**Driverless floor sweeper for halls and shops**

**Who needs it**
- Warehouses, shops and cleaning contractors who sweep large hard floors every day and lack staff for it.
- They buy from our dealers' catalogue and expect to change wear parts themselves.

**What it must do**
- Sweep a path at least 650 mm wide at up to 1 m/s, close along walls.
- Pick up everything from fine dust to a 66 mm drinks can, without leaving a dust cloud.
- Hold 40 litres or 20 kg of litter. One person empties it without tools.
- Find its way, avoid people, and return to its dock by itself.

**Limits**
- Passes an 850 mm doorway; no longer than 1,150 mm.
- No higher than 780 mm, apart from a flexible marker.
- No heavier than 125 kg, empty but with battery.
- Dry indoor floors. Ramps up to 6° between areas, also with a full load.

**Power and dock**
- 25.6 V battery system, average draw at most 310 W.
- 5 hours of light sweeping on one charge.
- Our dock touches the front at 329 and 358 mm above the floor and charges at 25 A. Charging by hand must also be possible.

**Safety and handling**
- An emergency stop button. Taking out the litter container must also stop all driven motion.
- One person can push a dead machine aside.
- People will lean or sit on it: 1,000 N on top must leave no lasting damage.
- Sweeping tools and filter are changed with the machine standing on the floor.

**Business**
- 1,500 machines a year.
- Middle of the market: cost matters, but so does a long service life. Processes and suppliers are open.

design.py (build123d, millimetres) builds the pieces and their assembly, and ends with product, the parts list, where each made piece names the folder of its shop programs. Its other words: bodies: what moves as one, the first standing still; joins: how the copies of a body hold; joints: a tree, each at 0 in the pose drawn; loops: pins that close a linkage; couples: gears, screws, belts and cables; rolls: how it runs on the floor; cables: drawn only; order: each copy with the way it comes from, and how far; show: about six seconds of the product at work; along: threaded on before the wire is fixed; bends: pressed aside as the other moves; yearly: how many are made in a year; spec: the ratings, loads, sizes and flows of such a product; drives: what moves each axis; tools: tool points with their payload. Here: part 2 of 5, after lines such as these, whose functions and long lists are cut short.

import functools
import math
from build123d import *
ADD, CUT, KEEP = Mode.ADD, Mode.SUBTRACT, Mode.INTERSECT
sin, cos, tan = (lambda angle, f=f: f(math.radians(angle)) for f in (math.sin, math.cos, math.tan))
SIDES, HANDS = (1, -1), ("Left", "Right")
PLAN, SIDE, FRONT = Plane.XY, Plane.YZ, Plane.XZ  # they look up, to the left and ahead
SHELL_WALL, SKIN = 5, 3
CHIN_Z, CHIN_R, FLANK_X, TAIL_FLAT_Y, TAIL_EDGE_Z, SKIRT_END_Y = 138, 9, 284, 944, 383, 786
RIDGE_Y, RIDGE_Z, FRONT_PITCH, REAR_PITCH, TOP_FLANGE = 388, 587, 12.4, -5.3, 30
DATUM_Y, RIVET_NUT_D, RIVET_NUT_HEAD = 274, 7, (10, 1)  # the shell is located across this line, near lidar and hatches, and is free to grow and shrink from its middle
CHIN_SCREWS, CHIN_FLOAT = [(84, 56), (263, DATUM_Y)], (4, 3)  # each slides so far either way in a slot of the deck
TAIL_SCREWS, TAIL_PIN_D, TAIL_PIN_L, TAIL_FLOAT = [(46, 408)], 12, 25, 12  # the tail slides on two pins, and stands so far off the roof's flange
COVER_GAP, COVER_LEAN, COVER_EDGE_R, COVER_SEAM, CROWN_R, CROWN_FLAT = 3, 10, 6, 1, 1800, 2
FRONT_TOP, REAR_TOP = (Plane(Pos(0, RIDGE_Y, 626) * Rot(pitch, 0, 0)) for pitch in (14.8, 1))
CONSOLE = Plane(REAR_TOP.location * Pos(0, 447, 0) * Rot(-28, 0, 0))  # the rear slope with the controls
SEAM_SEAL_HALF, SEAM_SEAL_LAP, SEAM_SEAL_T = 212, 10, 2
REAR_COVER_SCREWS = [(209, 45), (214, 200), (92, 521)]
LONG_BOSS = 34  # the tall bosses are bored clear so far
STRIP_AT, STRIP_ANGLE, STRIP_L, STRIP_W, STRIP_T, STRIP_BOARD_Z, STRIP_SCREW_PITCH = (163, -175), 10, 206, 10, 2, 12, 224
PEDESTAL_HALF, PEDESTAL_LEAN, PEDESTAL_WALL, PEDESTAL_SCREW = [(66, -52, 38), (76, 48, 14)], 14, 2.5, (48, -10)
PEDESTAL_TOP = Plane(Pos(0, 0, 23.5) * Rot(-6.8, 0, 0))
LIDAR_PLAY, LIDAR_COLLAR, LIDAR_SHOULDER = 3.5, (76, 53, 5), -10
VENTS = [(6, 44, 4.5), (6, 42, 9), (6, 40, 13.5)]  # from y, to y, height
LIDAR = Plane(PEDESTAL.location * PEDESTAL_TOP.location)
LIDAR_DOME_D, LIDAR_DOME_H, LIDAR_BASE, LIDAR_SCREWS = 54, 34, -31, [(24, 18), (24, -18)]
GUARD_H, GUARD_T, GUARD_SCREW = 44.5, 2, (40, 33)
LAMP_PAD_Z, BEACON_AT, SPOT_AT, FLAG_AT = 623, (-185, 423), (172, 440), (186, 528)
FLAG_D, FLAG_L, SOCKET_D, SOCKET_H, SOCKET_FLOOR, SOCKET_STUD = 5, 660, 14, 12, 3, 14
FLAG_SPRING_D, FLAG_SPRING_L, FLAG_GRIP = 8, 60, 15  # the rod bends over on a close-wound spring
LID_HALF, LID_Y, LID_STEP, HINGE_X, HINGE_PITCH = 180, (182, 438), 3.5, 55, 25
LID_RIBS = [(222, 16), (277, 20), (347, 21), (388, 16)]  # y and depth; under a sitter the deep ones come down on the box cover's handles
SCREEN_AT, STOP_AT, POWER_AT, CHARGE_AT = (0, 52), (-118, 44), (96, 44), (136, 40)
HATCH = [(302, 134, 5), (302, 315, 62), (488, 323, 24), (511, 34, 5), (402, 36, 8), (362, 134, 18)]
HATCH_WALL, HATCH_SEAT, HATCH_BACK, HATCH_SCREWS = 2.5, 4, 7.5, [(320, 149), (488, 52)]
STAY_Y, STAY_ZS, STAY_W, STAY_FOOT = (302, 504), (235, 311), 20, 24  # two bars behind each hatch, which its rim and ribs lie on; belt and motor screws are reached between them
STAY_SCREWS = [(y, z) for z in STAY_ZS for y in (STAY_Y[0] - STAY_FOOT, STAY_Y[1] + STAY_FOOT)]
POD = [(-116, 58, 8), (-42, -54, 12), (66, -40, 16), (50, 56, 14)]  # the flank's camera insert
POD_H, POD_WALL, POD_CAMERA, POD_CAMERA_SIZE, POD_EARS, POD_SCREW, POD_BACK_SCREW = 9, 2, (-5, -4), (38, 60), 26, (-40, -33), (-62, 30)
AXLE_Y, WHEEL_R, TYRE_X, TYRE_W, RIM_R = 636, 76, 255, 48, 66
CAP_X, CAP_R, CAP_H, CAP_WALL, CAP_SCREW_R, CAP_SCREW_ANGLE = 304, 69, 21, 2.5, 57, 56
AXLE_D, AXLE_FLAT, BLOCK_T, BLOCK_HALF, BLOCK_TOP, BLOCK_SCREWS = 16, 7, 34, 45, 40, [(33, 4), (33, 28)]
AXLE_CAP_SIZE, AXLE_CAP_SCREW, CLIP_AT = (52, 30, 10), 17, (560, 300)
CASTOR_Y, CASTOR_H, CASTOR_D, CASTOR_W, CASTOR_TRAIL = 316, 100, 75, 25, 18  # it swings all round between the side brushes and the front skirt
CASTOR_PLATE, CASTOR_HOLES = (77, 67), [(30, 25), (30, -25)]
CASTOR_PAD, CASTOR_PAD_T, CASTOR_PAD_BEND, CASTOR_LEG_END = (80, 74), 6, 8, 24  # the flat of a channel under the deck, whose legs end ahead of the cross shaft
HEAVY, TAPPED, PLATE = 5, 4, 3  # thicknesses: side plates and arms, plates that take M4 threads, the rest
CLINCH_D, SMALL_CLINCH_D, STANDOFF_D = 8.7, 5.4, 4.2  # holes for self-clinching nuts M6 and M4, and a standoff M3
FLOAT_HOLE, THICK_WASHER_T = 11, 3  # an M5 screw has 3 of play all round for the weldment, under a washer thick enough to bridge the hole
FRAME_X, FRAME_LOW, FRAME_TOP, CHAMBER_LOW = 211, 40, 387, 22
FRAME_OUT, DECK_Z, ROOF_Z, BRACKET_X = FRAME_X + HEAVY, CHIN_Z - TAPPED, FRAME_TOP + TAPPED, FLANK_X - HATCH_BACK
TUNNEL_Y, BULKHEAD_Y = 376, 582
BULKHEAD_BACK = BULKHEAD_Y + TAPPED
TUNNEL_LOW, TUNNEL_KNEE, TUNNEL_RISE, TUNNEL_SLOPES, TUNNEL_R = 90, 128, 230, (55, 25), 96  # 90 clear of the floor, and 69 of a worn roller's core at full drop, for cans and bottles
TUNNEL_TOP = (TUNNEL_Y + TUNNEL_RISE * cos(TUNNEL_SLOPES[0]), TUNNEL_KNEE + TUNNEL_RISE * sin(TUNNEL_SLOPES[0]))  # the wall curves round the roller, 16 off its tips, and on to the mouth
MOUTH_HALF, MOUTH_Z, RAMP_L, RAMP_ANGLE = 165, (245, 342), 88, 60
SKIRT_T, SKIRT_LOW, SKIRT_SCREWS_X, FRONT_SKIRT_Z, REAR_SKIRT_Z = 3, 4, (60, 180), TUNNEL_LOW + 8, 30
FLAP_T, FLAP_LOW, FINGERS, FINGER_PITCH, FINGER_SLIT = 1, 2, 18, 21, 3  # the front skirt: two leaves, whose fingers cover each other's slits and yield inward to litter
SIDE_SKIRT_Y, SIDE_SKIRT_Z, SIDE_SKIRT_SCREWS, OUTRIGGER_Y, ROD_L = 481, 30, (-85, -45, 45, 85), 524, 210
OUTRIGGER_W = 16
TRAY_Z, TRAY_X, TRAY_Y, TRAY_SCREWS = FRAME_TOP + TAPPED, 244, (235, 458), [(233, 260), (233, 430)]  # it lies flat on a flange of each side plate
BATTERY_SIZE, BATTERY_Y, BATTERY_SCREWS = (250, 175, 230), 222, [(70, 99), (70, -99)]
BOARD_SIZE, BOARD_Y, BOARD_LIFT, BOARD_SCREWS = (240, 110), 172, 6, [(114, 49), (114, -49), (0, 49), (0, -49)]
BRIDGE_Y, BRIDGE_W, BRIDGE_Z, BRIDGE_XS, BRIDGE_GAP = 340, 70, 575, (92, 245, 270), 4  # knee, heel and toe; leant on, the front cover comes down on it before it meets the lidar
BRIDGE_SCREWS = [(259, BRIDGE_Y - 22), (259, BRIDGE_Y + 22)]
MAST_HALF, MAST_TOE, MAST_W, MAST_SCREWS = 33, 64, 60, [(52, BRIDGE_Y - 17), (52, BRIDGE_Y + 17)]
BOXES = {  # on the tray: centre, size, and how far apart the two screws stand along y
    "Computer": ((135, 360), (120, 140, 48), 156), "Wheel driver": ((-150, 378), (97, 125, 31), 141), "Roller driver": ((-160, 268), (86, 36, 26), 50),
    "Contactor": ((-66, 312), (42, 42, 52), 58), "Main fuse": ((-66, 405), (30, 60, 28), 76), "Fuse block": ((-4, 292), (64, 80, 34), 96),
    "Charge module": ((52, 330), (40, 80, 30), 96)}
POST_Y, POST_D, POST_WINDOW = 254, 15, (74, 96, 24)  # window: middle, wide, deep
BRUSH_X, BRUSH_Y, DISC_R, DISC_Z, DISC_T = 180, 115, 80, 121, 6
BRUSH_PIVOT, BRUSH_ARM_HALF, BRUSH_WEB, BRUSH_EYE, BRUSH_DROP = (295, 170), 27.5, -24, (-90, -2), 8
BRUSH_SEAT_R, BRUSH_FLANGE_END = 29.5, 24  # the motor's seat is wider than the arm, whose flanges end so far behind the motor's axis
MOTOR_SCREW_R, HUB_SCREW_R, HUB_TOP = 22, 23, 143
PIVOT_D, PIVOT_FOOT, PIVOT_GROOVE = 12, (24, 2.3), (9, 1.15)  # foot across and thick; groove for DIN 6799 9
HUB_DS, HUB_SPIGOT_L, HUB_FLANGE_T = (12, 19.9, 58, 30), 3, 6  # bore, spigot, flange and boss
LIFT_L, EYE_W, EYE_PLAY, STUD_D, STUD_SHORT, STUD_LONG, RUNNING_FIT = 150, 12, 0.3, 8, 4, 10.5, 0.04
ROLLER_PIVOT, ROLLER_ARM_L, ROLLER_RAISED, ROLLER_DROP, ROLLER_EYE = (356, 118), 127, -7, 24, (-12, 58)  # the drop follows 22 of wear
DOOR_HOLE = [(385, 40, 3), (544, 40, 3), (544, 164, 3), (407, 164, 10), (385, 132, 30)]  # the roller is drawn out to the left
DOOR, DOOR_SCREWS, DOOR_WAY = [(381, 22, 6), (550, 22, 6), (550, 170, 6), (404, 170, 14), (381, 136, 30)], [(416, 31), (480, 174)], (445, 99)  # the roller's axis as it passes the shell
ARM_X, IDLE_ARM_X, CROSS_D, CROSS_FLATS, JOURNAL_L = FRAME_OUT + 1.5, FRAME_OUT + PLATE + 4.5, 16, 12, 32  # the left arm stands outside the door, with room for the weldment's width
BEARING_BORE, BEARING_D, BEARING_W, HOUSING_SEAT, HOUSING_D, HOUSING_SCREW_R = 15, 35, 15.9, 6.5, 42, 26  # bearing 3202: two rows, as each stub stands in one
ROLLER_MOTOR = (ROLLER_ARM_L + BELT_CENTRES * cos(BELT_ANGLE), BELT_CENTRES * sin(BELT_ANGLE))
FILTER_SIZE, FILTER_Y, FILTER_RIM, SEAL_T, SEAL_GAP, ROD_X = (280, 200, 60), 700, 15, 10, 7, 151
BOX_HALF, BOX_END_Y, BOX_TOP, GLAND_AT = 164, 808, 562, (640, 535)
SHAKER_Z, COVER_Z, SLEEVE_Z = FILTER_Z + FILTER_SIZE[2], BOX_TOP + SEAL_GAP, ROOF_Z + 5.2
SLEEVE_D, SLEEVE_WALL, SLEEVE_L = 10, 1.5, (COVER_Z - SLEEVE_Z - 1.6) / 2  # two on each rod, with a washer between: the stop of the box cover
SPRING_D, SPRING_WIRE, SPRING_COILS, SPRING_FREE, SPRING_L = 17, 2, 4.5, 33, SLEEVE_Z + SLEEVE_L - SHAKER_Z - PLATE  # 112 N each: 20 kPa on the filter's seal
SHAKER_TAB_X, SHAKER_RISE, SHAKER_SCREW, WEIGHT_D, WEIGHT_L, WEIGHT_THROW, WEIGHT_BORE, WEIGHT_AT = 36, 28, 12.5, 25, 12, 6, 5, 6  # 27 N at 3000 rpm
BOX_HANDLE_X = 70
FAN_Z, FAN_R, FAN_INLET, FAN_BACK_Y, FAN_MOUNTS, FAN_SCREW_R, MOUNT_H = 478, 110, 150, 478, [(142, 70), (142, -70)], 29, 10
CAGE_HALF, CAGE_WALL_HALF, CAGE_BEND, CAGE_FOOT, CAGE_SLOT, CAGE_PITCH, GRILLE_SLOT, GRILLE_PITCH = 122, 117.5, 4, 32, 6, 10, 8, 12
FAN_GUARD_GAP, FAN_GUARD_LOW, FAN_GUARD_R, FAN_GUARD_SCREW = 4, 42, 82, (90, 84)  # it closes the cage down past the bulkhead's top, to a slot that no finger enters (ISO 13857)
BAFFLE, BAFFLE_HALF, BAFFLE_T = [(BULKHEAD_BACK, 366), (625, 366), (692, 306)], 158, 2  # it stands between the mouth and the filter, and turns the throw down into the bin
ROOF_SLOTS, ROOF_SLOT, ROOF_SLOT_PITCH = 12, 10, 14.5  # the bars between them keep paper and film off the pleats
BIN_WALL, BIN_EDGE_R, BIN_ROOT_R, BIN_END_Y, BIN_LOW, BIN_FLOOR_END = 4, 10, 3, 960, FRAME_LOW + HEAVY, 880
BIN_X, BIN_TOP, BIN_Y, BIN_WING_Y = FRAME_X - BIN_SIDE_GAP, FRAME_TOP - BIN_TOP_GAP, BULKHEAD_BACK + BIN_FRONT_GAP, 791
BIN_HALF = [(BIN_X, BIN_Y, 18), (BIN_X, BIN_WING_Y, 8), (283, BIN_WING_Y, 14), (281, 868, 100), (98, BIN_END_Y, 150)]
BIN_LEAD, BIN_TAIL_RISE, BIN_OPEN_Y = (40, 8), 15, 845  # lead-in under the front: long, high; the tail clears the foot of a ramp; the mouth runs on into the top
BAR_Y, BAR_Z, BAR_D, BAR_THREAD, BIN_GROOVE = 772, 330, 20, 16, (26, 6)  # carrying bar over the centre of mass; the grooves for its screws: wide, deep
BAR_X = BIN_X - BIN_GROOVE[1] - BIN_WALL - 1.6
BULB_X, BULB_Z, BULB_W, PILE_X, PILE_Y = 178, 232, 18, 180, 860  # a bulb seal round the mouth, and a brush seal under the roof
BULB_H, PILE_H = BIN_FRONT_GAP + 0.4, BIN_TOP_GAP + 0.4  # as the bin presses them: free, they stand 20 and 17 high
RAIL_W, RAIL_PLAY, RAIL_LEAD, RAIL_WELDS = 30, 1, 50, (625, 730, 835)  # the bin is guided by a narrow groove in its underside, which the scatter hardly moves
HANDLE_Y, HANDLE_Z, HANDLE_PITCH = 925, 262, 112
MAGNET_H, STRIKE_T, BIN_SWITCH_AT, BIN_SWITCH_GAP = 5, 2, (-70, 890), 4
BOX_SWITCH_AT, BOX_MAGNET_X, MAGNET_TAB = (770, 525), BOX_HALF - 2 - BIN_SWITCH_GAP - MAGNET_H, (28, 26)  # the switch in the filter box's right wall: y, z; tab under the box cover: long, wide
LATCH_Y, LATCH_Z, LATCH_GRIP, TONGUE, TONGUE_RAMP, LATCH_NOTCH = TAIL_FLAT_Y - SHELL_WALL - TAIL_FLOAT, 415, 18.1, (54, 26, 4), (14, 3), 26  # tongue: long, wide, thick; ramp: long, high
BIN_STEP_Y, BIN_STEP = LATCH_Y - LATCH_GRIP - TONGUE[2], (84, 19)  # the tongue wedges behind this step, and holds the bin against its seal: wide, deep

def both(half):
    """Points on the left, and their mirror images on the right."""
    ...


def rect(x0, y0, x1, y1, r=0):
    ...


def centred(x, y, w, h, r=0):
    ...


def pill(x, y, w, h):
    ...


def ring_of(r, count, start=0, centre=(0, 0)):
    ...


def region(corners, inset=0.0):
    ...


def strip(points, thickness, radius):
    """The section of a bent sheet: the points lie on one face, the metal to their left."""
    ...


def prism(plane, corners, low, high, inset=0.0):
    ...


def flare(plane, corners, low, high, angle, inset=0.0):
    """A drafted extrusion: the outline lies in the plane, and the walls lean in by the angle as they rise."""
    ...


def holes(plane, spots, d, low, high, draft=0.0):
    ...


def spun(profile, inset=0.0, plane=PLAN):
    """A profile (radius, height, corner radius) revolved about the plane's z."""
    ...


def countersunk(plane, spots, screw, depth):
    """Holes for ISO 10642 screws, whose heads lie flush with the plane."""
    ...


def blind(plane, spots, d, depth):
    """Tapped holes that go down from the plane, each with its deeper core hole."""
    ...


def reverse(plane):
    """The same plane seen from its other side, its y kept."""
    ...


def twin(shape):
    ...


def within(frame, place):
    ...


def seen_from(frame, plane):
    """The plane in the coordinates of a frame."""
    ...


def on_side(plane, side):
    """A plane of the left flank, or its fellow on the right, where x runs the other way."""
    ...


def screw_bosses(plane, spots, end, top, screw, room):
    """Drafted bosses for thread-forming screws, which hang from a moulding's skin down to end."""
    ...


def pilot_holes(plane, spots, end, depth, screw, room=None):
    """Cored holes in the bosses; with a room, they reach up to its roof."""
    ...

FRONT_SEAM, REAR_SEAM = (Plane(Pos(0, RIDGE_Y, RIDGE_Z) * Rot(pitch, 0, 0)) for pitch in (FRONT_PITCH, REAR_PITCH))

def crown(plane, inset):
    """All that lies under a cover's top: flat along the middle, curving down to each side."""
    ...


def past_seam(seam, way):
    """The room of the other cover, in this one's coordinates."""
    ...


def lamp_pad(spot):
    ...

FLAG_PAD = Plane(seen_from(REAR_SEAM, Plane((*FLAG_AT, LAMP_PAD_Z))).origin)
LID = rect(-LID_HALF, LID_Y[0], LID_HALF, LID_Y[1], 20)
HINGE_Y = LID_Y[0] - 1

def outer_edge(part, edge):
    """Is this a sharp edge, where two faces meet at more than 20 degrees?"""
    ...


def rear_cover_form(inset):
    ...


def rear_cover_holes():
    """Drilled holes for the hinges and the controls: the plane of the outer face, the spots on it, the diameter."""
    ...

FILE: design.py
def make_rear_cover(drilled=True):
    top, console = seen_from(REAR_SEAM, REAR_TOP), seen_from(REAR_SEAM, CONSOLE)
    below = lambda plane, spots: [tuple(plane.from_local_coords((x, y, -SKIN / 2)))[:2] for x, y in spots]
    with BuildPart() as cover:
        add(rear_cover_form(0))
        add(rear_cover_form(SKIN), mode=CUT)
        add(past_seam(REAR_SEAM, -1), mode=CUT)
        screw_bosses(PLAN, both(REAR_COVER_SCREWS), 0, 100, 4.2, rear_cover_form(SKIN / 2))
        pilot_holes(PLAN, both(REAR_COVER_SCREWS[:1]), 0, 60, 4.2, rear_cover_form(SKIN - 0.5))
        pilot_holes(PLAN, both(REAR_COVER_SCREWS[1:]), LONG_BOSS, 40, 4.2, rear_cover_form(SKIN - 0.5))
        holes(PLAN, both(REAR_COVER_SCREWS[1:]), 5.6, -1, LONG_BOSS, -0.5)
        (x0, y0), (x1, y1) = below(top, [(7 - LID_HALF, LID_Y[0] + 4), (LID_HALF - 7, LID_Y[1] - 8)])
        add(prism(PLAN, rect(x0, y0, x1, y1, 12), 20, 120), mode=CUT)
        (x0, y0), (x1, y1) = below(console, [(SCREEN_AT[0] - 60, SCREEN_AT[1] - 38), (SCREEN_AT[0] + 60, SCREEN_AT[1] + 38)])
        add(prism(PLAN, rect(x0, y0, x1, y1, 3), 20, 120), mode=CUT)
        holes(PLAN, below(lamp_pad(BEACON_AT), [(0, 0)]) + below(lamp_pad(SPOT_AT), [(0, 0)]), 22.8, 20, 120)
        holes(FLAG_PAD, [(0, 0)], 8.4, -10, 5)
        for plane, spots, d in rear_cover_holes() * drilled:
            holes(plane, spots, d, -SKIN - 1, 1)
    return cover.part


def make_seam_seal():
    """A T of rubber: its web fills the seam, and the front cover presses on one of its flanges."""
    with BuildPart() as seal:
        for top, y0, y1, sunk in ((REAR_TOP, -COVER_SEAM, COVER_SEAM, 1), (REAR_TOP, 0, SEAM_SEAL_LAP, SKIN), (FRONT_TOP, -SEAM_SEAL_LAP, 0, SKIN - 0.4)):
            band = prism(PLAN, rect(-SEAM_SEAL_HALF, RIDGE_Y + y0, SEAM_SEAL_HALF, RIDGE_Y + y1), RIDGE_Z, RIDGE_Z + 50)
            add((band & crown(top, sunk)).cut(crown(top, SKIN + SEAM_SEAL_T)))
    return seal.part


def hinge_screws(leaf):
    return both([(HINGE_X + k * HINGE_PITCH / 2, HINGE_Y + leaf * HINGE_PITCH / 2) for k in (1, -1)])


def make_filter_lid():
    with BuildPart() as lid:
        add(flare(PLAN, LID, -20, 2, -20, 0.5))
        add(crown(PLAN, 0), mode=KEEP)
        add(crown(PLAN, SKIN), mode=CUT)
        add(prism(PLAN, rect(-LID_HALF, LID_Y[1] - 1.7, LID_HALF, LID_Y[1] + 5), -20, 2), mode=CUT)  # square rear edge
        for y, deep in LID_RIBS:
            add(flare(PLAN.offset(-deep), centred(0, y, 2 * LID_HALF - 40, 1.4), 0, deep, -0.7) & crown(PLAN, SKIN / 2))
        add(prism(PLAN, pill(0, LID_Y[1] - 26, 70, 18), -6, 2), mode=CUT)  # finger hole
        holes(PLAN, hinge_screws(1), 4.5, -6, 2)
    return lid.part


def make_light_strip():
    with BuildPart() as bar:
        with BuildSketch():
            SlotOverall(STRIP_L, STRIP_W)
        extrude(amount=STRIP_T)
    return bar.part


@functools.cache
def pedestal_form(inset):
    with BuildPart() as form:
        add(flare(PLAN, both(PEDESTAL_HALF), -2 * inset, 36, PEDESTAL_LEAN, inset))
        add(prism(PEDESTAL_TOP, rect(-100, -100, 100, 100), -inset, 40), mode=CUT)
        fillet(form.faces().sort_by(Axis.Z)[-1].edges(), 3.2 - inset)
    return form.part.solid()


def vent_bars(side):
    return [prism(SIDE, pill((y0 + y1) / 2 - 10, z, y1 - y0, 2), *sorted((side * 57, side * 86))) for y0, y1, z in VENTS]


def make_lidar_pedestal():
    with BuildPart() as pedestal:
        add(pedestal_form(0))
        add(pedestal_form(PEDESTAL_WALL), mode=CUT)
        screw_bosses(PLAN, both([PEDESTAL_SCREW]), 0, 40, 3.5, pedestal_form(PEDESTAL_WALL / 2))
        pilot_holes(PLAN, both([PEDESTAL_SCREW]), 0, 40, 3.5, pedestal_form(PEDESTAL_WALL - 0.5))
        holes(PLAN, [(0, 0)], LIDAR_DOME_D + 2 * LIDAR_PLAY, 10, 40)
        holes(PLAN, [tuple(PEDESTAL_TOP.from_local_coords((x, y, -PEDESTAL_WALL / 2)))[:2] for x, y in both([GUARD_SCREW])], 3.8, 10, 40)
        for side in SIDES:
            add(vent_bars(side), mode=CUT)
    return pedestal.part


def make_lidar_collar():
    """Soft foam that is glued under the pedestal and hugs the lidar's neck"""
    outside, inside, thick = LIDAR_COLLAR
    with BuildPart() as collar:
        add(spun(rect(inside / 2, 0, outside / 2, thick)))
    return collar.part


def make_lidar_guard():
    x, y = GUARD_SCREW
    with BuildPart() as guard:
        add(prism(FRONT, strip([(-x - 6, 0), (-29, 0), (-15, GUARD_H - GUARD_T), (15, GUARD_H - GUARD_T), (29, 0), (x + 6, 0)], GUARD_T, 1.5 * GUARD_T), -60, 60))
        add(guard_trim(), mode=KEEP)
        holes(PLAN, both([GUARD_SCREW]), 3.4, -1, 3)
    return guard.part


def guard_trim():
    """Roof, raked legs and feet, each cut square to its own sheet."""
    x, y = GUARD_SCREW
    leg, rise = Plane((29, 0, 0), (0, 1, 0), (GUARD_H - GUARD_T, 0, 14)), math.hypot(14, GUARD_H - GUARD_T)
    rake = [(y - 6, -4), (y + 6, -4), (y + 6, 5), (21, rise - 5), (21, rise + 3), (9, rise + 3), (9, rise - 5), (y - 6, 5)]
    roof = prism(PLAN, [(-12, -36, 11), (12, -36, 11), (12, 9), (18, 9), (18, 21), (-18, 21), (-18, 9), (-12, 9)], GUARD_H - 4, GUARD_H + 1)
    return roof.fuse(*twin(prism(leg, rake, -3, 4)), *twin(prism(PLAN, [(28, y - 6), (x + 6, y - 6, 3), (x + 6, y + 6, 3), (28, y + 6)], -1, 3)))


def make_flag_socket():
    with BuildPart() as socket:
        add(spun([(0, -SOCKET_STUD), (3.2, -SOCKET_STUD), (4, 0.8 - SOCKET_STUD), (4, -3), (3, -3), (3, 0),  # M8 stud with its relief
                  (SOCKET_D / 2, 0), (SOCKET_D / 2, SOCKET_H - 1), (SOCKET_D / 2 - 1, SOCKET_H), (0, SOCKET_H)]))
        holes(PLAN, [(0, 0)], FLAG_SPRING_D + 0.1, SOCKET_FLOOR, SOCKET_H)
    return socket.part


# ------------------------------------------------------------------------------------------------ hatches, camera inserts, wheel caps
HATCH_PLANE = SIDE.offset(BRACKET_X)


@functools.cache
def hatch_form(inset):
    with BuildPart() as form:
        add(flare(PLAN, HATCH, -2 * inset, HATCH_BACK + 1 - inset, 3, inset))
        fillet(form.faces().sort_by(Axis.Z)[-1].edges(), 3.5 - inset)
        holes(PLAN, HATCH_SCREWS, 8.4 + 2 * inset, HATCH_SEAT * (1 - 1.001 * inset / HATCH_WALL), 12, 2)  # wells for the screws
    return form.part.solid()


def make_side_hatch(side=1):
    with BuildPart() as hatch:
        add(hatch_form(0))
        add(hatch_form(HATCH_WALL), mode=CUT)
        add(prism(PLAN, rect(400, 318.5, 440, 331, 1), 0, 2.2))  # tab that hooks behind the shell
        add([flare(PLAN, rect(STAY_Y[0], z - 0.7, STAY_Y[1], z + 0.7), 0, HATCH_BACK, -0.5) & hatch_form(HATCH_WALL / 2) for z in STAY_ZS])  # ribs that lie on the stays
        holes(PLAN, HATCH_SCREWS, 4.5, -1, HATCH_SEAT + 1)
        if side < 0:
            mirror(about=Plane.YZ, mode=Mode.REPLACE)
    return hatch.part


@functools.cache
def pod_form(inset):
    with BuildPart() as form:
        add(flare(PLAN, POD, -inset, POD_H - inset, 28, inset))
        fillet(form.faces().sort_by(Axis.Z)[-1].edges(), 2.6 - inset)
        holes(PLAN, [POD_SCREW], 7.2 + 2 * inset, POD_WALL - inset * 1.001, 12, 2)
    return form.part.solid()


POD_BOSSES = [(POD_CAMERA[0] + s * POD_EARS, POD_CAMERA[1]) for s in SIDES]


def make_flank_insert(side=1):
    with BuildPart() as pod:
        add(pod_form(0))
        add(pod_form(POD_WALL), mode=CUT)
        screw_bosses(PLAN, POD_BOSSES, 0, POD_H, 2.9, pod_form(POD_WALL / 2))
        screw_bosses(PLAN, [POD_BACK_SCREW], 0, POD_H, 3.5, pod_form(POD_WALL / 2))
        pilot_holes(PLAN, POD_BOSSES, 0, 7.7, 2.9)
        pilot_holes(PLAN, [POD_BACK_SCREW], 0, 7.7, 3.5)
        add(prism(PLAN, centred(*POD_CAMERA, *POD_CAMERA_SIZE, 12), 0, 12, -0.5), mode=CUT)
        holes(PLAN, [POD_SCREW], 3.5, -1, 4)
        if side < 0:
            mirror(about=Plane.YZ, mode=Mode.REPLACE)
    return pod.part


CAP_SCREWS = ring_of(CAP_SCREW_R, 5, CAP_SCREW_ANGLE)


@functools.cache
def cap_form(inset):
    with BuildPart() as form:
        add(spun([(CAP_R - inset, -inset), (CAP_R - 0.4 - inset, 7 - inset * 0.56, 5 - inset), (46 - inset * 0.28, CAP_H - inset, 14 - inset), (0, CAP_H - inset), (0, -inset)]))
        holes(PLAN, CAP_SCREWS, 8.2 + 1.6 * inset, CAP_WALL - inset * 1.001, 25, 1.5)
    return form.part.solid()


def make_wheel_cap():
    with BuildPart() as cap:
        add(cap_form(0))
        add(cap_form(CAP_WALL), mode=CUT)
        holes(PLAN, [(0, 0)], 32, CAP_H - 0.6, CAP_H + 1)  # seat of the badge
        holes(PLAN, CAP_SCREWS, 4.5, -1, 4)
    return cap.part


# ------------------------------------------------------------------------------------------------ welded chassis
def on_arm(u, v, drop=0):
    """A point of the roller's swing arm as (y, z), with the arm dropped by an angle."""
    angle = ROLLER_RAISED - drop
    return ROLLER_PIVOT[0] + u * cos(angle) - v * sin(angle), ROLLER_PIVOT[1] + u * sin(angle) + v * cos(angle)


def swing_slot(u, v, width, drop=ROLLER_DROP):
    """The slot that a point of the swing arm needs in a side plate."""
    return SlotArc(Edge.make_three_point_arc(*[on_arm(u, v, drop * t) for t in (0, 0.5, 1)]), width, mode=CUT)


BRUSH_LIFT_TOP = (BRUSH_PIVOT[0] + BRUSH_EYE[0], BRUSH_PIVOT[1] + BRUSH_EYE[1] + LIFT_L)
ROLLER_LIFT_TOP = on_arm(ROLLER_EYE[0] - LIFT_L, ROLLER_EYE[1])
SKIRT_SCREWS = both([(x, 0) for x in SKIRT_SCREWS_X])
FILTER_WINDOW = centred(0, FILTER_Y, FILTER_SIZE[0] - 2 * FILTER_RIM, FILTER_SIZE[1] - 2 * FILTER_RIM, 8)
MOUTH = rect(-MOUTH_HALF, MOUTH_Z[0], MOUTH_HALF, MOUTH_Z[1], 12)
GUIDE_X, GUIDE_Y = (size / 2 + 0.5 for size in FILTER_SIZE[:2])
RODS = both([(ROD_X, FILTER_Y)])


def moved(spots, x=0, y=0):
    return [(u + x, v + y) for u, v in spots]


def side_plate_sinks(side):
    """Countersunk screws in the inner face of a side plate, for the axle block and the roller's actuator: plane, spots, size."""
    block = reverse(Plane((AXLE_Y, WHEEL_R, 0))) if side > 0 else Plane((AXLE_Y, WHEEL_R, HEAVY))
    return [(block, both(BLOCK_SCREWS), 6)] + [(PLAN.offset(HEAVY), [ROLLER_LIFT_TOP], 5)] * (side < 0)


def make_side_plate(side=1):
    ear, relief = (ROLLER_PIVOT[0] - 17, ROLLER_PIVOT[1] - 18), (TRAY_Y[1] + 8, FRAME_TOP - 2 * HEAVY - 4)
    inside = HEAVY * (side < 0)
    with BuildPart() as plate:
        with BuildSketch():
            add(region([(190, CHIN_Z), (ear[0], CHIN_Z), (*ear, 14), (TUNNEL_Y, ear[1], 6), (TUNNEL_Y, CHAMBER_LOW, 6), (BULKHEAD_BACK, CHAMBER_LOW, 6), (BULKHEAD_BACK + 18, FRAME_LOW, 6),
                        (SKIRT_END_Y, FRAME_LOW, 6), (SKIRT_END_Y, FRAME_TOP), (relief[0], FRAME_TOP, 3), (*relief, 3), (TRAY_Y[0], relief[1]), (190, 328, 10)]))
            if side < 0:
                swing_slot(ROLLER_ARM_L, 0, HOUSING_D + 6)
                swing_slot(*ROLLER_MOTOR, 68)
            else:
                add(region(DOOR_HOLE), mode=CUT)
        extrude(amount=HEAVY)
        add(prism(SIDE, strip([(relief[1], inside), (FRAME_TOP, inside), (FRAME_TOP, inside + side * (TRAY_X - FRAME_X))][::side], HEAVY, HEAVY), *TRAY_Y))  # flange for the tray
        holes(FRONT, [(y, inside + side * (x - FRAME_X)) for x, y in TRAY_SCREWS], 5, -FRAME_TOP, HEAVY - FRAME_TOP)
        holes(PLAN, [ROLLER_PIVOT], CROSS_D + 2, 0, HEAVY)  # H7 seat of the bush
        holes(PLAN, [BRUSH_PIVOT], 9, 0, HEAVY)
        holes(PLAN, [BRUSH_LIFT_TOP], 5.5, 0, HEAVY)
        holes(PLAN, [CLIP_AT, *STAY_SCREWS], 5, 0, HEAVY)
        holes(PLAN, [(SIDE_SKIRT_Y + y, SIDE_SKIRT_Z) for y in SIDE_SKIRT_SCREWS] + DOOR_SCREWS * (side > 0), 4, 0, HEAVY)
        for seat in side_plate_sinks(side):
            countersunk(*seat, HEAVY)
    return plate.part


def make_roller_door():
    """The left outrigger is welded into it and comes off with it, so that nothing crosses the roller's way."""
    with BuildPart() as door:
        with BuildSketch():
            add(region(DOOR))
            with Locations(DOOR_SCREWS[1]):
                Circle(9)
            swing_slot(ROLLER_ARM_L, 0, HOUSING_D + 6)
            add(region(centred(OUTRIGGER_Y - TAPPED / 2, HATCH_SCREWS[1][1], TAPPED + 0.2, OUTRIGGER_W + 0.2)), mode=CUT)
        extrude(amount=PLATE)
        holes(PLAN, DOOR_SCREWS, 4.5, 0, PLATE)
    return door.part


def make_deck():
    edge, (screw_y, screw_z), bend = BRACKET_X - 2 * TAPPED, HATCH_SCREWS[0], TUNNEL_R + TAPPED
    rise = DECK_Z - TUNNEL_KNEE + bend * tan(45 - TUNNEL_SLOPES[0] / 2)
    end, ear = TUNNEL_Y + bend - math.sqrt(bend ** 2 - rise ** 2), CHIN_SCREWS[1][0] + 13  # its rear edge meets the tunnel's curve
    with BuildPart() as deck:
        with BuildSketch(PLAN.offset(DECK_Z)):
            add(region(both([(104, 40, 8), (130, 110, 20), (130, 250, 10), (262, 250, 8), (ear, 264, 8), (ear, 286, 8), (edge, 294, 8), (edge, screw_y + 16, 3), (FRAME_X, screw_y + 6, 3), (FRAME_X, end)])))
            for (x, y), play in zip(CHIN_SCREWS, CHIN_FLOAT):  # the slots point at the middle of the shell's datum
                for side in SIDES:
                    with Locations((side * x, y)):
                        SlotCenterToCenter(2 * play, RIVET_NUT_HEAD[0] + 0.5, math.degrees(math.atan2(y - DATUM_Y, side * x)), mode=CUT)
        extrude(amount=TAPPED)
        add(twin(prism(FRONT, strip([(edge - 10, DECK_Z), (BRACKET_X, DECK_Z), (BRACKET_X, screw_z + 11)], TAPPED, TAPPED), -screw_y - 12, -screw_y + 12)))  # tabs for the hatches
        holes(SIDE, [HATCH_SCREWS[0]], 4, -300, 300)
        holes(PLAN, moved(both(BATTERY_SCREWS), y=BATTERY_Y), CLINCH_D, DECK_Z, CHIN_Z)
    return deck.part


def make_castor_pad():
    (wide, deep), high = CASTOR_PAD, DECK_Z - CASTOR_H
    half = wide / 2 + CASTOR_PAD_BEND + CASTOR_PAD_T
    with BuildPart() as pad:
        add(prism(FRONT, strip([(-half, high), (-half, 0), (half, 0), (half, high)], CASTOR_PAD_T, CASTOR_PAD_BEND), -CASTOR_LEG_END, deep / 2))
        add(prism(PLAN, both([(wide / 2, 0), (wide / 2, deep / 2, 8)]), 0, CASTOR_PAD_T))  # the flat runs on under the cross shaft
        holes(PLAN, both(CASTOR_HOLES), 8, 0, CASTOR_PAD_T)
    return pad.part


def make_tunnel():
    (y, z), slope = TUNNEL_TOP, TUNNEL_SLOPES[1]
    end = BULKHEAD_Y - TAPPED * sin(slope)  # its square edge meets the bulkhead
    with BuildPart() as tunnel:
        add(prism(SIDE, strip([(end, z + (end - y) * tan(slope)), TUNNEL_TOP, (TUNNEL_Y, TUNNEL_KNEE), (TUNNEL_Y, TUNNEL_LOW)], TAPPED, TUNNEL_R), -FRAME_X, FRAME_X))
        holes(FRONT, moved(SKIRT_SCREWS, y=FRONT_SKIRT_Z), 4, -TUNNEL_Y - TAPPED - 1, -TUNNEL_Y)  # right through, where the curve begins
    return tunnel.part


def make_sill_ramp():
    """What falls short of the mouth slides back onto the roller."""
    with BuildPart() as ramp:
        add(prism(PLAN, rect(-FRAME_X, -RAMP_L, FRAME_X, 0), 0, PLATE))
    return ramp.part


def make_baffle():
    with BuildPart() as baffle:
        add(prism(SIDE, strip(BAFFLE, BAFFLE_T, BAFFLE_T), -BAFFLE_HALF, BAFFLE_HALF))
    return baffle.part


def make_bulkhead():
    box = BOX_HALF + PLATE
    with BuildPart() as wall:
        add(prism(PLAN, both([(FRAME_X, CHAMBER_LOW, 4), (FRAME_X, FRAME_TOP), (box, FRAME_TOP), (box, BOX_TOP)]), 0, TAPPED))
        add(prism(PLAN, MOUTH, 0, TAPPED), mode=CUT)
        for x in (GRILLE_PITCH * (k - 5.5) for k in range(12)):  # the fan's inlet, barred against fingers
            add(prism(PLAN, pill(x, FAN_Z, GRILLE_SLOT, round(math.sqrt(FAN_INLET ** 2 - 4 * x * x))), 0, TAPPED), mode=CUT)
        holes(PLAN, moved(both(FAN_MOUNTS), y=FAN_Z) + moved(SKIRT_SCREWS, y=REAR_SKIRT_Z), 4, 0, TAPPED)
    return wall.part


def make_roof():
    end, top, tongue, half = LATCH_Y, LATCH_Z + LATCH_NOTCH + 4, LATCH_Y - LATCH_GRIP, TAIL_SCREWS[0][0] + 12
    with BuildPart() as roof:
        add(prism(SIDE, strip([(end - 16, FRAME_TOP), (end, FRAME_TOP), (end, top)], TAPPED, TAPPED), -half, half))  # flange for the shell's tail pins and the bin's latch
        add(twin(prism(FRONT, [(half, TAIL_SCREWS[0][1] + 12), (half, top), (LATCH_NOTCH, top)], -end, TAPPED - end)), mode=CUT)
        add(prism(PLAN, both([(FRAME_OUT, BULKHEAD_BACK), (FRAME_OUT, PILE_Y + 8, 20), (half + 14, end - 2 * TAPPED, 8)]), FRAME_TOP, ROOF_Z))
        add([prism(PLAN, pill(0, FILTER_Y + (k - (ROOF_SLOTS - 1) / 2) * ROOF_SLOT_PITCH, FILTER_SIZE[0] - 2 * FILTER_RIM, ROOF_SLOT), FRAME_TOP, ROOF_Z) for k in range(ROOF_SLOTS)], mode=CUT)
        add(prism(PLAN, rect(-15, tongue - 11, 51, tongue + 0.5, 2), FRAME_TOP, ROOF_Z), mode=CUT)  # the tongue swings through here, and leans on the rear edge
        holes(PLAN, RODS, CLINCH_D, FRAME_TOP, ROOF_Z)
        holes(PLAN, [BIN_SWITCH_AT], 12, FRAME_TOP, ROOF_Z)
        holes(FRONT, both(TAIL_SCREWS), CLINCH_D, -end, TAPPED - end)
        holes(FRONT, [(0, LATCH_Z)], 22.5, -end, TAPPED - end)
    return roof.part


def make_bin_floor():
    with BuildPart() as floor:
        add(prism(PLAN, both([(FRAME_X, BULKHEAD_BACK), (FRAME_X, SKIRT_END_Y), (150, BIN_FLOOR_END, 20)]), 0, HEAVY))
    return floor.part


def make_bin_rail():
    with BuildPart() as rail:
        add(prism(PLAN, both([(RAIL_W / 2, BIN_Y, 3), (RAIL_W / 2, BIN_FLOOR_END - RAIL_LEAD, 30), (4, BIN_FLOOR_END - 4, 3)]), 0, HEAVY))
        holes(PLAN, [(0, y) for y in RAIL_WELDS], 12, 0, HEAVY)  # for plug welds, which are ground flush
    return rail.part

def make_filter_box():
    with BuildPart() as box:
        add(prism(PLAN, strip(both([(BOX_HALF + PLATE, BULKHEAD_BACK), (BOX_HALF + PLATE, BOX_END_Y + PLATE)]), PLATE, PLATE), 0, BOX_TOP - ROOF_Z))
        holes(SIDE, moved([GLAND_AT], y=-ROOF_Z), 12.5, -BOX_HALF - PLATE, -BOX_HALF)
        holes(SIDE, moved([BOX_SWITCH_AT], y=-ROOF_Z), 12, -BOX_HALF - PLATE, -BOX_HALF)
    return box.part


def make_filter_guide():
    x, y = GUIDE_X, GUIDE_Y
    with BuildPart() as guide:
        add(prism(PLAN, strip([(x - 30, y), (x, y), (x, -y), (x - 30, -y)], PLATE, PLATE), 0, 20))
    return guide.part


def make_outrigger():
    with BuildPart() as arm:
        add(prism(PLAN, strip([(BRACKET_X, HATCH_SCREWS[1][0] - 12), (BRACKET_X, OUTRIGGER_Y), (FRAME_OUT, OUTRIGGER_Y)], TAPPED, TAPPED), -OUTRIGGER_W / 2, OUTRIGGER_W / 2))
        holes(SIDE, [(HATCH_SCREWS[1][0], 0)], 4, BRACKET_X - TAPPED, BRACKET_X)
    return arm.part


def make_hatch_stay():
    (front, rear), foot, toe = STAY_Y, FRAME_OUT + TAPPED, STAY_FOOT + 9
    with BuildPart() as stay:
        add(prism(PLAN, strip([(foot, front - toe), (foot, front), (BRACKET_X, front), (BRACKET_X, rear), (foot, rear), (foot, rear + toe)], TAPPED, TAPPED), -STAY_W / 2, STAY_W / 2))
        holes(SIDE, moved(STAY_SCREWS[:2], y=-STAY_ZS[0]), 6.5, FRAME_OUT, foot)
    return stay.part


# ------------------------------------------------------------------------------------------------ skirts, tray and brackets
def make_skirt(half, height, screws, thick=SKIRT_T, low=SKIRT_LOW):
    """A rubber flap that hangs from its screws down to the floor."""
    with BuildPart() as skirt:
        add(prism(PLAN, rect(-half, low - height, half, 9, 3), 0, thick))
        holes(PLAN, [(x, 0) for x in screws], 4.5, 0, thick)
    return skirt.part


def make_front_skirt():
    """The slits stand a quarter of their pitch off centre, and the second leaf is turned over."""
    first, long = (0.25 - FINGERS / 2) * FINGER_PITCH, TUNNEL_LOW - 2
    with BuildPart() as skirt:
        add(make_skirt(FRAME_X - 1, FRONT_SKIRT_Z, [x for x, _ in SKIRT_SCREWS], FLAP_T, FLAP_LOW))
        add([prism(PLAN, pill(first + k * FINGER_PITCH, -FRONT_SKIRT_Z, FINGER_SLIT, 2 * long), 0, FLAP_T) for k in range(FINGERS + 1)], mode=CUT)
    return skirt.part


def make_rear_skirt():
    return make_skirt(FRAME_X - SKIRT_T, REAR_SKIRT_Z, [x for x, _ in SKIRT_SCREWS])


def make_side_skirt():
    return make_skirt(100, SIDE_SKIRT_Z, SIDE_SKIRT_SCREWS)


def make_skirt_strip(screws=tuple(x for x, _ in SKIRT_SCREWS)):
    with BuildPart() as bar:
        add(prism(PLAN, centred(0, 0, 2 * max(screws) + 28, 16, 3), 0, PLATE))
        holes(PLAN, [(x, 0) for x in screws], 4.5, 0, PLATE)
    return bar.part


def box_screws(name):
    (x, y), _, pitch = BOXES[name]
    return [(x, y - pitch / 2), (x, y + pitch / 2)]


def make_tray():
    (front, rear), toe, ear = TRAY_Y, BRIDGE_XS[2], [BRIDGE_Y + side * BRIDGE_W / 2 for side in (-1, 1)]
    with BuildPart() as tray:
        add(prism(PLAN, both([(130, BOARD_Y - 60, 8), (130, front, 4), (TRAY_X, front, 8), (TRAY_X, ear[0], 4), (toe, ear[0], 4), (toe, ear[1], 4), (TRAY_X, ear[1], 4), (TRAY_X, rear, 8)]), FRAME_TOP, TRAY_Z))
        add(prism(PLAN, centred(POST_WINDOW[0], POST_Y, *POST_WINDOW[1:], 6), FRAME_TOP, TRAY_Z), mode=CUT)
        holes(PLAN, both(TRAY_SCREWS), FLOAT_HOLE, FRAME_TOP, TRAY_Z)
        holes(PLAN, both(BRIDGE_SCREWS), 5, FRAME_TOP, TRAY_Z)
        holes(PLAN, [spot for name in BOXES for spot in box_screws(name)], 4, FRAME_TOP, TRAY_Z)
        holes(PLAN, moved(both(BOARD_SCREWS), y=BOARD_Y), STANDOFF_D, FRAME_TOP, TRAY_Z)
    return tray.part


def make_top_bridge():
    """It stands over the side plates, and carries the lidar and whoever leans on the front cover. The tray ties its feet."""
    (knee, heel, toe), under_top = BRIDGE_XS, BRIDGE_Z - TAPPED
    with BuildPart() as bridge:
        add(prism(FRONT, strip(both([(toe, TRAY_Z), (heel, TRAY_Z), (knee, under_top)])[::-1], TAPPED, TAPPED), -BRIDGE_Y - BRIDGE_W / 2, -BRIDGE_Y + BRIDGE_W / 2))
        holes(PLAN, both(BRIDGE_SCREWS), 5.5, TRAY_Z, TRAY_Z + TAPPED)
        holes(PLAN, both(MAST_SCREWS), 5, under_top, BRIDGE_Z)
        holes(PLAN, [(0, BRIDGE_Y)], 20, under_top, BRIDGE_Z)  # the lidar's lead
    return bridge.part


def make_lidar_mast():
    """A low hat whose top leans as the lidar does. The wide holes in its feet centre the lidar in its pedestal."""
    seat, half, bend = LIDAR_BASE - PLATE, MAST_W / 2, 2 * PLATE
    upper = [tuple(LIDAR.from_local_coords((0, y, seat - PLATE)))[1:] for y in (half, -half)]
    with BuildPart() as mast:
        add(prism(within(LIDAR, FRONT), strip(both([(MAST_HALF, seat - bend), (MAST_HALF, seat)])[::-1], PLATE, PLATE), -half, half))
        add(twin(prism(SIDE, [(BRIDGE_Y - half, BRIDGE_Z + bend), (BRIDGE_Y + half, BRIDGE_Z + bend), *upper], MAST_HALF, MAST_HALF + PLATE)))
        add(twin(prism(FRONT, strip([(MAST_HALF, BRIDGE_Z + bend + 1), (MAST_HALF, BRIDGE_Z), (MAST_TOE, BRIDGE_Z)], PLATE, PLATE), -BRIDGE_Y - half, -BRIDGE_Y + half)))
        holes(PLAN, both(MAST_SCREWS), FLOAT_HOLE, BRIDGE_Z, BRIDGE_Z + PLATE)
        holes(LIDAR, both(LIDAR_SCREWS), 3.4, seat - 1, LIDAR_BASE + 1)
        holes(LIDAR, [(0, 0)], 16, seat - 1, LIDAR_BASE + 1)
    return mast.part


FAN_SCREWS = ring_of(FAN_SCREW_R, 4, 45)


def make_fan_cage():
    """It carries the fan and keeps fingers from it: two walls end in feet, and the top takes the guard."""
    foot, half, wall = BULKHEAD_Y - MOUNT_H - FAN_BACK_Y, CAGE_HALF, CAGE_WALL_HALF
    slots = [pill(side * wall / 2, 20 + CAGE_PITCH * k, wall - 14, CAGE_SLOT) for side in SIDES for k in range(6)]
    with BuildPart() as cage:
        add(prism(PLAN, strip(both([(half + CAGE_FOOT, foot), (half, foot), (half, 0)]), PLATE, CAGE_BEND), -wall, wall))
        add(prism(SIDE, strip([(foot + MOUNT_H - 3, -half), (0, -half), (0, half), (foot, half)], PLATE, CAGE_BEND), -wall, wall))
        add([prism(plane, slot, -half - PLATE, half + PLATE) for plane in (PLAN, Plane((0, 0, 0), (0, 0, -1), (1, 0, 0))) for slot in slots], mode=CUT)
        holes(PLAN, both([FAN_GUARD_SCREW]), SMALL_CLINCH_D, half, half + PLATE)
        holes(FRONT, both(FAN_MOUNTS), 4.5, -foot, PLATE - foot)
        holes(FRONT, FAN_SCREWS, 4.5, 0, PLATE)
        holes(FRONT, [(0, 0)], 24, 0, PLATE)  # the fan's leads
    return cage.part


def make_fan_guard():
    """Screwed to the cage, it stays when the box cover is off."""
    top, face = CAGE_HALF + PLATE, BULKHEAD_Y - FAN_GUARD_GAP - PLATE - FAN_BACK_Y
    with BuildPart() as guard:
        add(prism(SIDE, strip([(FAN_GUARD_SCREW[1] - 8, top), (face, top), (face, FAN_GUARD_LOW)], PLATE, PLATE), -top, top))
        holes(FRONT, [(0, 0)], 2 * FAN_GUARD_R, -face - PLATE, -face)  # round the impeller's inlet
        holes(PLAN, both([FAN_GUARD_SCREW]), 4.5, top, top + PLATE)
    return guard.part


def make_shaker_frame():
    (w, d, _), bar = FILTER_SIZE, SHAKER_TAB_X - 2 * PLATE
    with BuildPart() as frame:
        add(prism(PLAN, both([(w / 2, -d / 2, 8), (w / 2, -14, 4), (ROD_X + 11, -14, 6), (ROD_X + 11, 14, 6), (w / 2, 14, 4), (w / 2, d / 2, 8)]), 0, PLATE))
        for x0, x1 in ((FILTER_RIM - w / 2, -10), (bar, w / 2 - FILTER_RIM)):
            add(prism(PLAN, rect(x0, FILTER_RIM - d / 2, x1, d / 2 - FILTER_RIM, 8), 0, PLATE), mode=CUT)
        add(prism(FRONT, strip([(bar - 10, 0), (SHAKER_TAB_X, 0), (SHAKER_TAB_X, SHAKER_RISE + 18)], PLATE, PLATE), -20, 20))  # tab for the motor
        holes(PLAN, both([(ROD_X, 0)]), SLEEVE_D + 2, 0, PLATE)  # it floats on the sleeves
        holes(SIDE, [(0, SHAKER_RISE)], 13.5, bar, SHAKER_TAB_X)
        holes(SIDE, both([(SHAKER_SCREW, SHAKER_RISE)]), 3.4, bar, SHAKER_TAB_X)
    return frame.part


def make_shaker_weight():
    with BuildPart() as weight:
        with Locations((-WEIGHT_THROW, 0)):
            Cylinder(WEIGHT_D / 2, WEIGHT_L, align=(Align.CENTER, Align.CENTER, Align.MIN))
        holes(PLAN, [(0, 0)], WEIGHT_BORE, 0, WEIGHT_L)
        holes(SIDE, [(0, WEIGHT_L / 2)], 3, 0, WEIGHT_D)  # set screw
    return weight.part


def make_rod_sleeve():
    with BuildPart() as sleeve:
        add(spun(rect(SLEEVE_D / 2 - SLEEVE_WALL, 0, SLEEVE_D / 2, SLEEVE_L)))
    return sleeve.part


def make_shaker_spring():
    with BuildPart() as spring:
        add(spun(rect(SPRING_D / 2 - SPRING_WIRE, 0, SPRING_D / 2, SPRING_L)))
    return spring.part


BOX_COVER = rect(-BOX_HALF - 7, BULKHEAD_Y - 2, BOX_HALF + 7, BOX_END_Y + 7, 8)
BOX_HANDLE_SCREWS = both([(BOX_HANDLE_X, FILTER_Y + side * HANDLE_PITCH / 2) for side in SIDES])


def make_box_cover():
    with BuildPart() as cover:
        add(prism(PLAN, BOX_COVER, 0, PLATE))
        holes(PLAN, RODS, 6.6, 0, PLATE)
        holes(PLAN, BOX_HANDLE_SCREWS, 5.5, 0, PLATE)
    return cover.part


def make_magnet_tab():
    """It hangs from the box cover, and holds the magnet before the switch in the box's wall."""
    (long, wide), drop = MAGNET_TAB, COVER_Z - BOX_SWITCH_AT[1]
    with BuildPart() as tab:
        add(prism(FRONT, strip([(long, 0), (0, 0), (0, -drop - 10)], PLATE, PLATE), -wide / 2, wide / 2))
        holes(SIDE, [(0, -drop)], 4.5, 0, PLATE)
    return tab.part


def make_seal(corners, outer, inner):
    """Soft foam, squeezed by 30 percent."""
    with BuildPart() as seal:
        add(prism(PLAN, corners, 0, SEAL_T, outer))
        add(prism(PLAN, corners, 0, SEAL_T, inner), mode=CUT)
    return seal.part


def make_filter_seal():
    return make_seal(FILTER_WINDOW, 1 - FILTER_RIM, -1)


def make_mouth_seal():
    """A hollow bulb on three sides of the mouth; z runs from the bulkhead toward the bin."""
    r, top = BULB_W / 2, FRAME_TOP - 0.5
    with BuildPart() as seal:
        with BuildLine() as path:
            FilletPolyline((BULB_X, top), (BULB_X, BULB_Z), (-BULB_X, BULB_Z), (-BULB_X, top), radius=24)
        with BuildSketch(FRONT.offset(-top)):
            for inset, mode in ((0, ADD), (1.5, CUT)):
                add(region([(BULB_X - r, 0), (BULB_X + r, 0), (BULB_X + r, BULB_H, 0.7 * r), (BULB_X - r, BULB_H, 0.7 * r)], inset), mode=mode)
        sweep(path=path.line)
    return seal.part


def make_top_seal():
    """A soft brush on three sides of the bin's open top, which the bin slides along."""
    with BuildPart() as seal:
        for wide, high in ((8, 1.5), (1.5, PILE_H)):
            way = both([(PILE_X + wide / 2, BULKHEAD_BACK + BULB_H), (PILE_X + wide / 2, PILE_Y + wide / 2)])
            add(prism(PLAN, strip(way, wide, 24 - wide / 2), -high, 0))
    return seal.part


def make_box_seal():
    return make_seal(BOX_COVER, 0.5, 11.5)


# ------------------------------------------------------------------------------------------------ bin
@functools.cache
def bin_form(inset):
    with BuildPart() as form:
        add(prism(PLAN, both(BIN_HALF), BIN_LOW + inset, BIN_TOP - inset, inset))
        (long, high), rise = BIN_LEAD, BIN_TAIL_RISE / (BIN_END_Y - BIN_FLOOR_END)
        underside = [(BIN_Y - long, BIN_LOW + 2 * high), (BIN_Y + long, BIN_LOW, 100), (BIN_FLOOR_END, BIN_LOW, 100), (BIN_FLOOR_END + 200, BIN_LOW + 200 * rise), (BIN_FLOOR_END + 200, 500), (BIN_Y - long, 500)]
        add(prism(SIDE, underside, -300, 300, inset), mode=KEEP)
        fillet([e for e in form.edges() if e.bounding_box().size.Z < 100 and outer_edge(form.part, e)], BIN_EDGE_R - inset)
        add(prism(FRONT, centred(0, BIN_LOW, RAIL_W + 2 * RAIL_PLAY, 2 * HEAVY + 6, BIN_ROOT_R), -BIN_END_Y, 0, -inset), mode=CUT)
        wide, deep = BIN_GROOVE
        groove = [(BIN_X - deep, BAR_Z - wide / 2, deep), (BIN_X + 20, BAR_Z - wide / 2 - deep - 20), (BIN_X + 20, BAR_Z + wide / 2 + deep + 20), (BIN_X - deep, BAR_Z + wide / 2, deep)]
        furrow = prism(FRONT, groove, 2 - BIN_WING_Y - inset, 0, -inset)
        add(twin(furrow.fillet(BIN_ROOT_R + inset, furrow.edges().group_by(Axis.Y)[-1].sort_by(Axis.X)[:-1])), mode=CUT)
        for y, z, corners, draft in ((HANDLE_Y, HANDLE_Z, centred(0, 0, 150, 76, 16), 15), (BIN_STEP_Y, BIN_TOP, rect(-BIN_STEP[0] / 2, -BIN_STEP[1], BIN_STEP[0] / 2, 30, 8), 5)):
            recess = flare(Plane((0, y - inset, z), (-1, 0, 0), (0, 1, 0)), corners, 0, 64, -draft, -inset * cos(draft) * tan(45 - draft / 2))
            add(recess.fillet(BIN_ROOT_R + inset, recess.edges().group_by(Axis.Y)[0]), mode=CUT)
    return form.part.solid()


BIN_NOTCH, BIN_OPENING = rect(-MOUTH_HALF, MOUTH_Z[0], MOUTH_HALF, BIN_TOP + 50, 12), rect(-MOUTH_HALF, BIN_Y - 50, MOUTH_HALF, BIN_OPEN_Y, 30)


def bin_holes():
    grooves = [(on_side(SIDE.offset(BIN_X - BIN_GROOVE[1]), side), [(side * BAR_Y, BAR_Z)], 6.6) for side in SIDES]
    return [(PLAN.offset(BIN_TOP), [BIN_SWITCH_AT], 4.5), (reverse(FRONT.offset(-HANDLE_Y)), both([(HANDLE_PITCH / 2, HANDLE_Z)]), 5.5), *grooves]


def make_bin():
    with BuildPart() as hopper:
        add(bin_form(0))
        add(bin_form(BIN_WALL), mode=CUT)
        add(prism(FRONT, BIN_NOTCH, -BIN_Y - 12, 0), mode=CUT)
        add(prism(PLAN, BIN_OPENING, BIN_TOP - 12, 400), mode=CUT)
        for plane, spots, d in bin_holes():
            holes(plane, spots, d, -BIN_WALL - 1, 1)
    return hopper.part


def make_carrying_bar():
    """It also ties the bin's open sides to their width."""
    with BuildPart() as bar:
        Cylinder(BAR_D / 2, 2 * BAR_X)
        for end in (PLAN, reverse(PLAN)):
            blind(end.offset(BAR_X), [(0, 0)], 6, BAR_THREAD)
    return bar.part


# ------------------------------------------------------------------------------------------------ wheel mounts
BLOCK_LOW = 0.3 - AXLE_FLAT  # the cap stands 0.3 off, so that it bears on the axle's flat
BLOCK_UNDER = Plane((0, BLOCK_LOW, BLOCK_T / 2), (1, 0, 0), (0, -1, 0))
AXLE_CAP_SCREWS, BLOCK_THREAD = both([(AXLE_CAP_SCREW, 0)]), 14


def make_axle_block():
    with BuildPart() as block:
        add(prism(PLAN, rect(-BLOCK_HALF, BLOCK_LOW, BLOCK_HALF, BLOCK_TOP, 3), 0, BLOCK_T))
        add(prism(PLAN, pill(0, -AXLE_D / 2, AXLE_D, 2 * AXLE_D), 0, BLOCK_T), mode=CUT)
        blind(reverse(PLAN), both(BLOCK_SCREWS), 6, BLOCK_THREAD)
        blind(BLOCK_UNDER, AXLE_CAP_SCREWS, 6, BLOCK_THREAD)
    return block.part


def make_axle_cap():
    with BuildPart() as cap:
        Box(*AXLE_CAP_SIZE, align=(Align.CENTER, Align.CENTER, Align.MIN))
        holes(PLAN, AXLE_CAP_SCREWS, 6.6, 0, AXLE_CAP_SIZE[2])
    return cap.part


# ------------------------------------------------------------------------------------------------ side brush arms
BRUSH_REACH = BRUSH_Y - BRUSH_PIVOT[0]
MOTOR_SCREWS, HUB_SCREWS, HUB_L, HUB_SET_Z = ring_of(MOTOR_SCREW_R, 4, 45), ring_of(HUB_SCREW_R, 3, 60), HUB_TOP - DISC_Z - DISC_T, 11
PIVOT_L = FRAME_X - BRUSH_X + BRUSH_ARM_HALF + 3.7  # to the groove: past the inner bush's flange and the washer, with 0.2 of play


def make_brush_arm():
    half, web, seat, end = BRUSH_ARM_HALF, BRUSH_ARM_HALF - 2 * PLATE, BRUSH_SEAT_R, BRUSH_REACH + BRUSH_FLANGE_END
    with BuildPart() as arm:
        add(prism(FRONT, strip([(-half, 16), (-half, BRUSH_WEB), (half, BRUSH_WEB), (half, 16)], PLATE, PLATE), -16, -end))
        add(prism(SIDE, [(16, -30), (16, 16, 15), (BRUSH_EYE[0] - 12, 11, 10), (end, -6, 4), (end, -30)], -40, 40), mode=KEEP)
        add(prism(PLAN, both([(seat, BRUSH_REACH - seat, 29), (seat, end - 12, 8), (web, end - 4, 3), (web, end + 6)]), BRUSH_WEB, BRUSH_WEB + PLATE))  # seat of the motor
        holes(PLAN, [(0, BRUSH_REACH)], MOTORS["brush"][2] + 0.4, BRUSH_WEB, 0)
        holes(PLAN, moved(MOTOR_SCREWS, y=BRUSH_REACH), 5.5, BRUSH_WEB, 0)
        holes(SIDE, [(0, 0)], PIVOT_D + 2, -half, half)  # H7 seats of the bushes
        holes(SIDE, [BRUSH_EYE], 5.5, -half, half)
    return arm.part


def make_pivot_pin():
    r, (foot, thick), (root, wide), end = (PIVOT_D - RUNNING_FIT) / 2, PIVOT_FOOT, PIVOT_GROOVE, PIVOT_L + 4
    with BuildPart() as pin:
        add(spun([(0, 0), (foot / 2, 0), (foot / 2, thick), (r, thick), (r, PIVOT_L), (root / 2, PIVOT_L), (root / 2, PIVOT_L + wide), (r, PIVOT_L + wide), (r, end - 0.5), (r - 0.5, end), (0, end)]))
        blind(reverse(PLAN), [(0, 0)], 8, 15)
    return pin.part


def make_eye_stud(collar=STUD_SHORT):
    r, groove = (STUD_D - RUNNING_FIT) / 2, collar + EYE_W + EYE_PLAY
    with BuildPart() as stud:
        add(spun([(0, 0), (7, 0), (7, collar), (r, collar), (r, groove), (3, groove), (3, groove + 0.8), (r, groove + 0.8), (r, groove + 2.5), (r - 0.5, groove + 3), (0, groove + 3)]))  # groove for DIN 6799 6
        blind(reverse(PLAN), [(0, 0)], 5, 9)
    return stud.part


def make_brush_hub():
    bore, spigot, flange, boss = (d / 2 for d in HUB_DS)
    with BuildPart() as hub:
        add(spun([(bore, -HUB_SPIGOT_L), (spigot - 0.5, -HUB_SPIGOT_L), (spigot, 0.5 - HUB_SPIGOT_L), (spigot, 0), (flange, 0), (flange, HUB_FLANGE_T), (boss, HUB_FLANGE_T),
                  (boss, HUB_L - 0.5), (boss - 0.5, HUB_L), (bore + 0.3, HUB_L), (bore, HUB_L - 0.3)]))
        holes(PLAN, HUB_SCREWS, 5, 0, HUB_FLANGE_T)
        holes(SIDE, [(0, HUB_SET_Z)], 5, 0, flange)
    return hub.part


# ------------------------------------------------------------------------------------------------ roller unit
HOUSING_SCREWS, CROSS_ENDS = ring_of(HOUSING_SCREW_R, 3, 60), [x + HEAVY - 0.3 for x in (IDLE_ARM_X, ARM_X)]
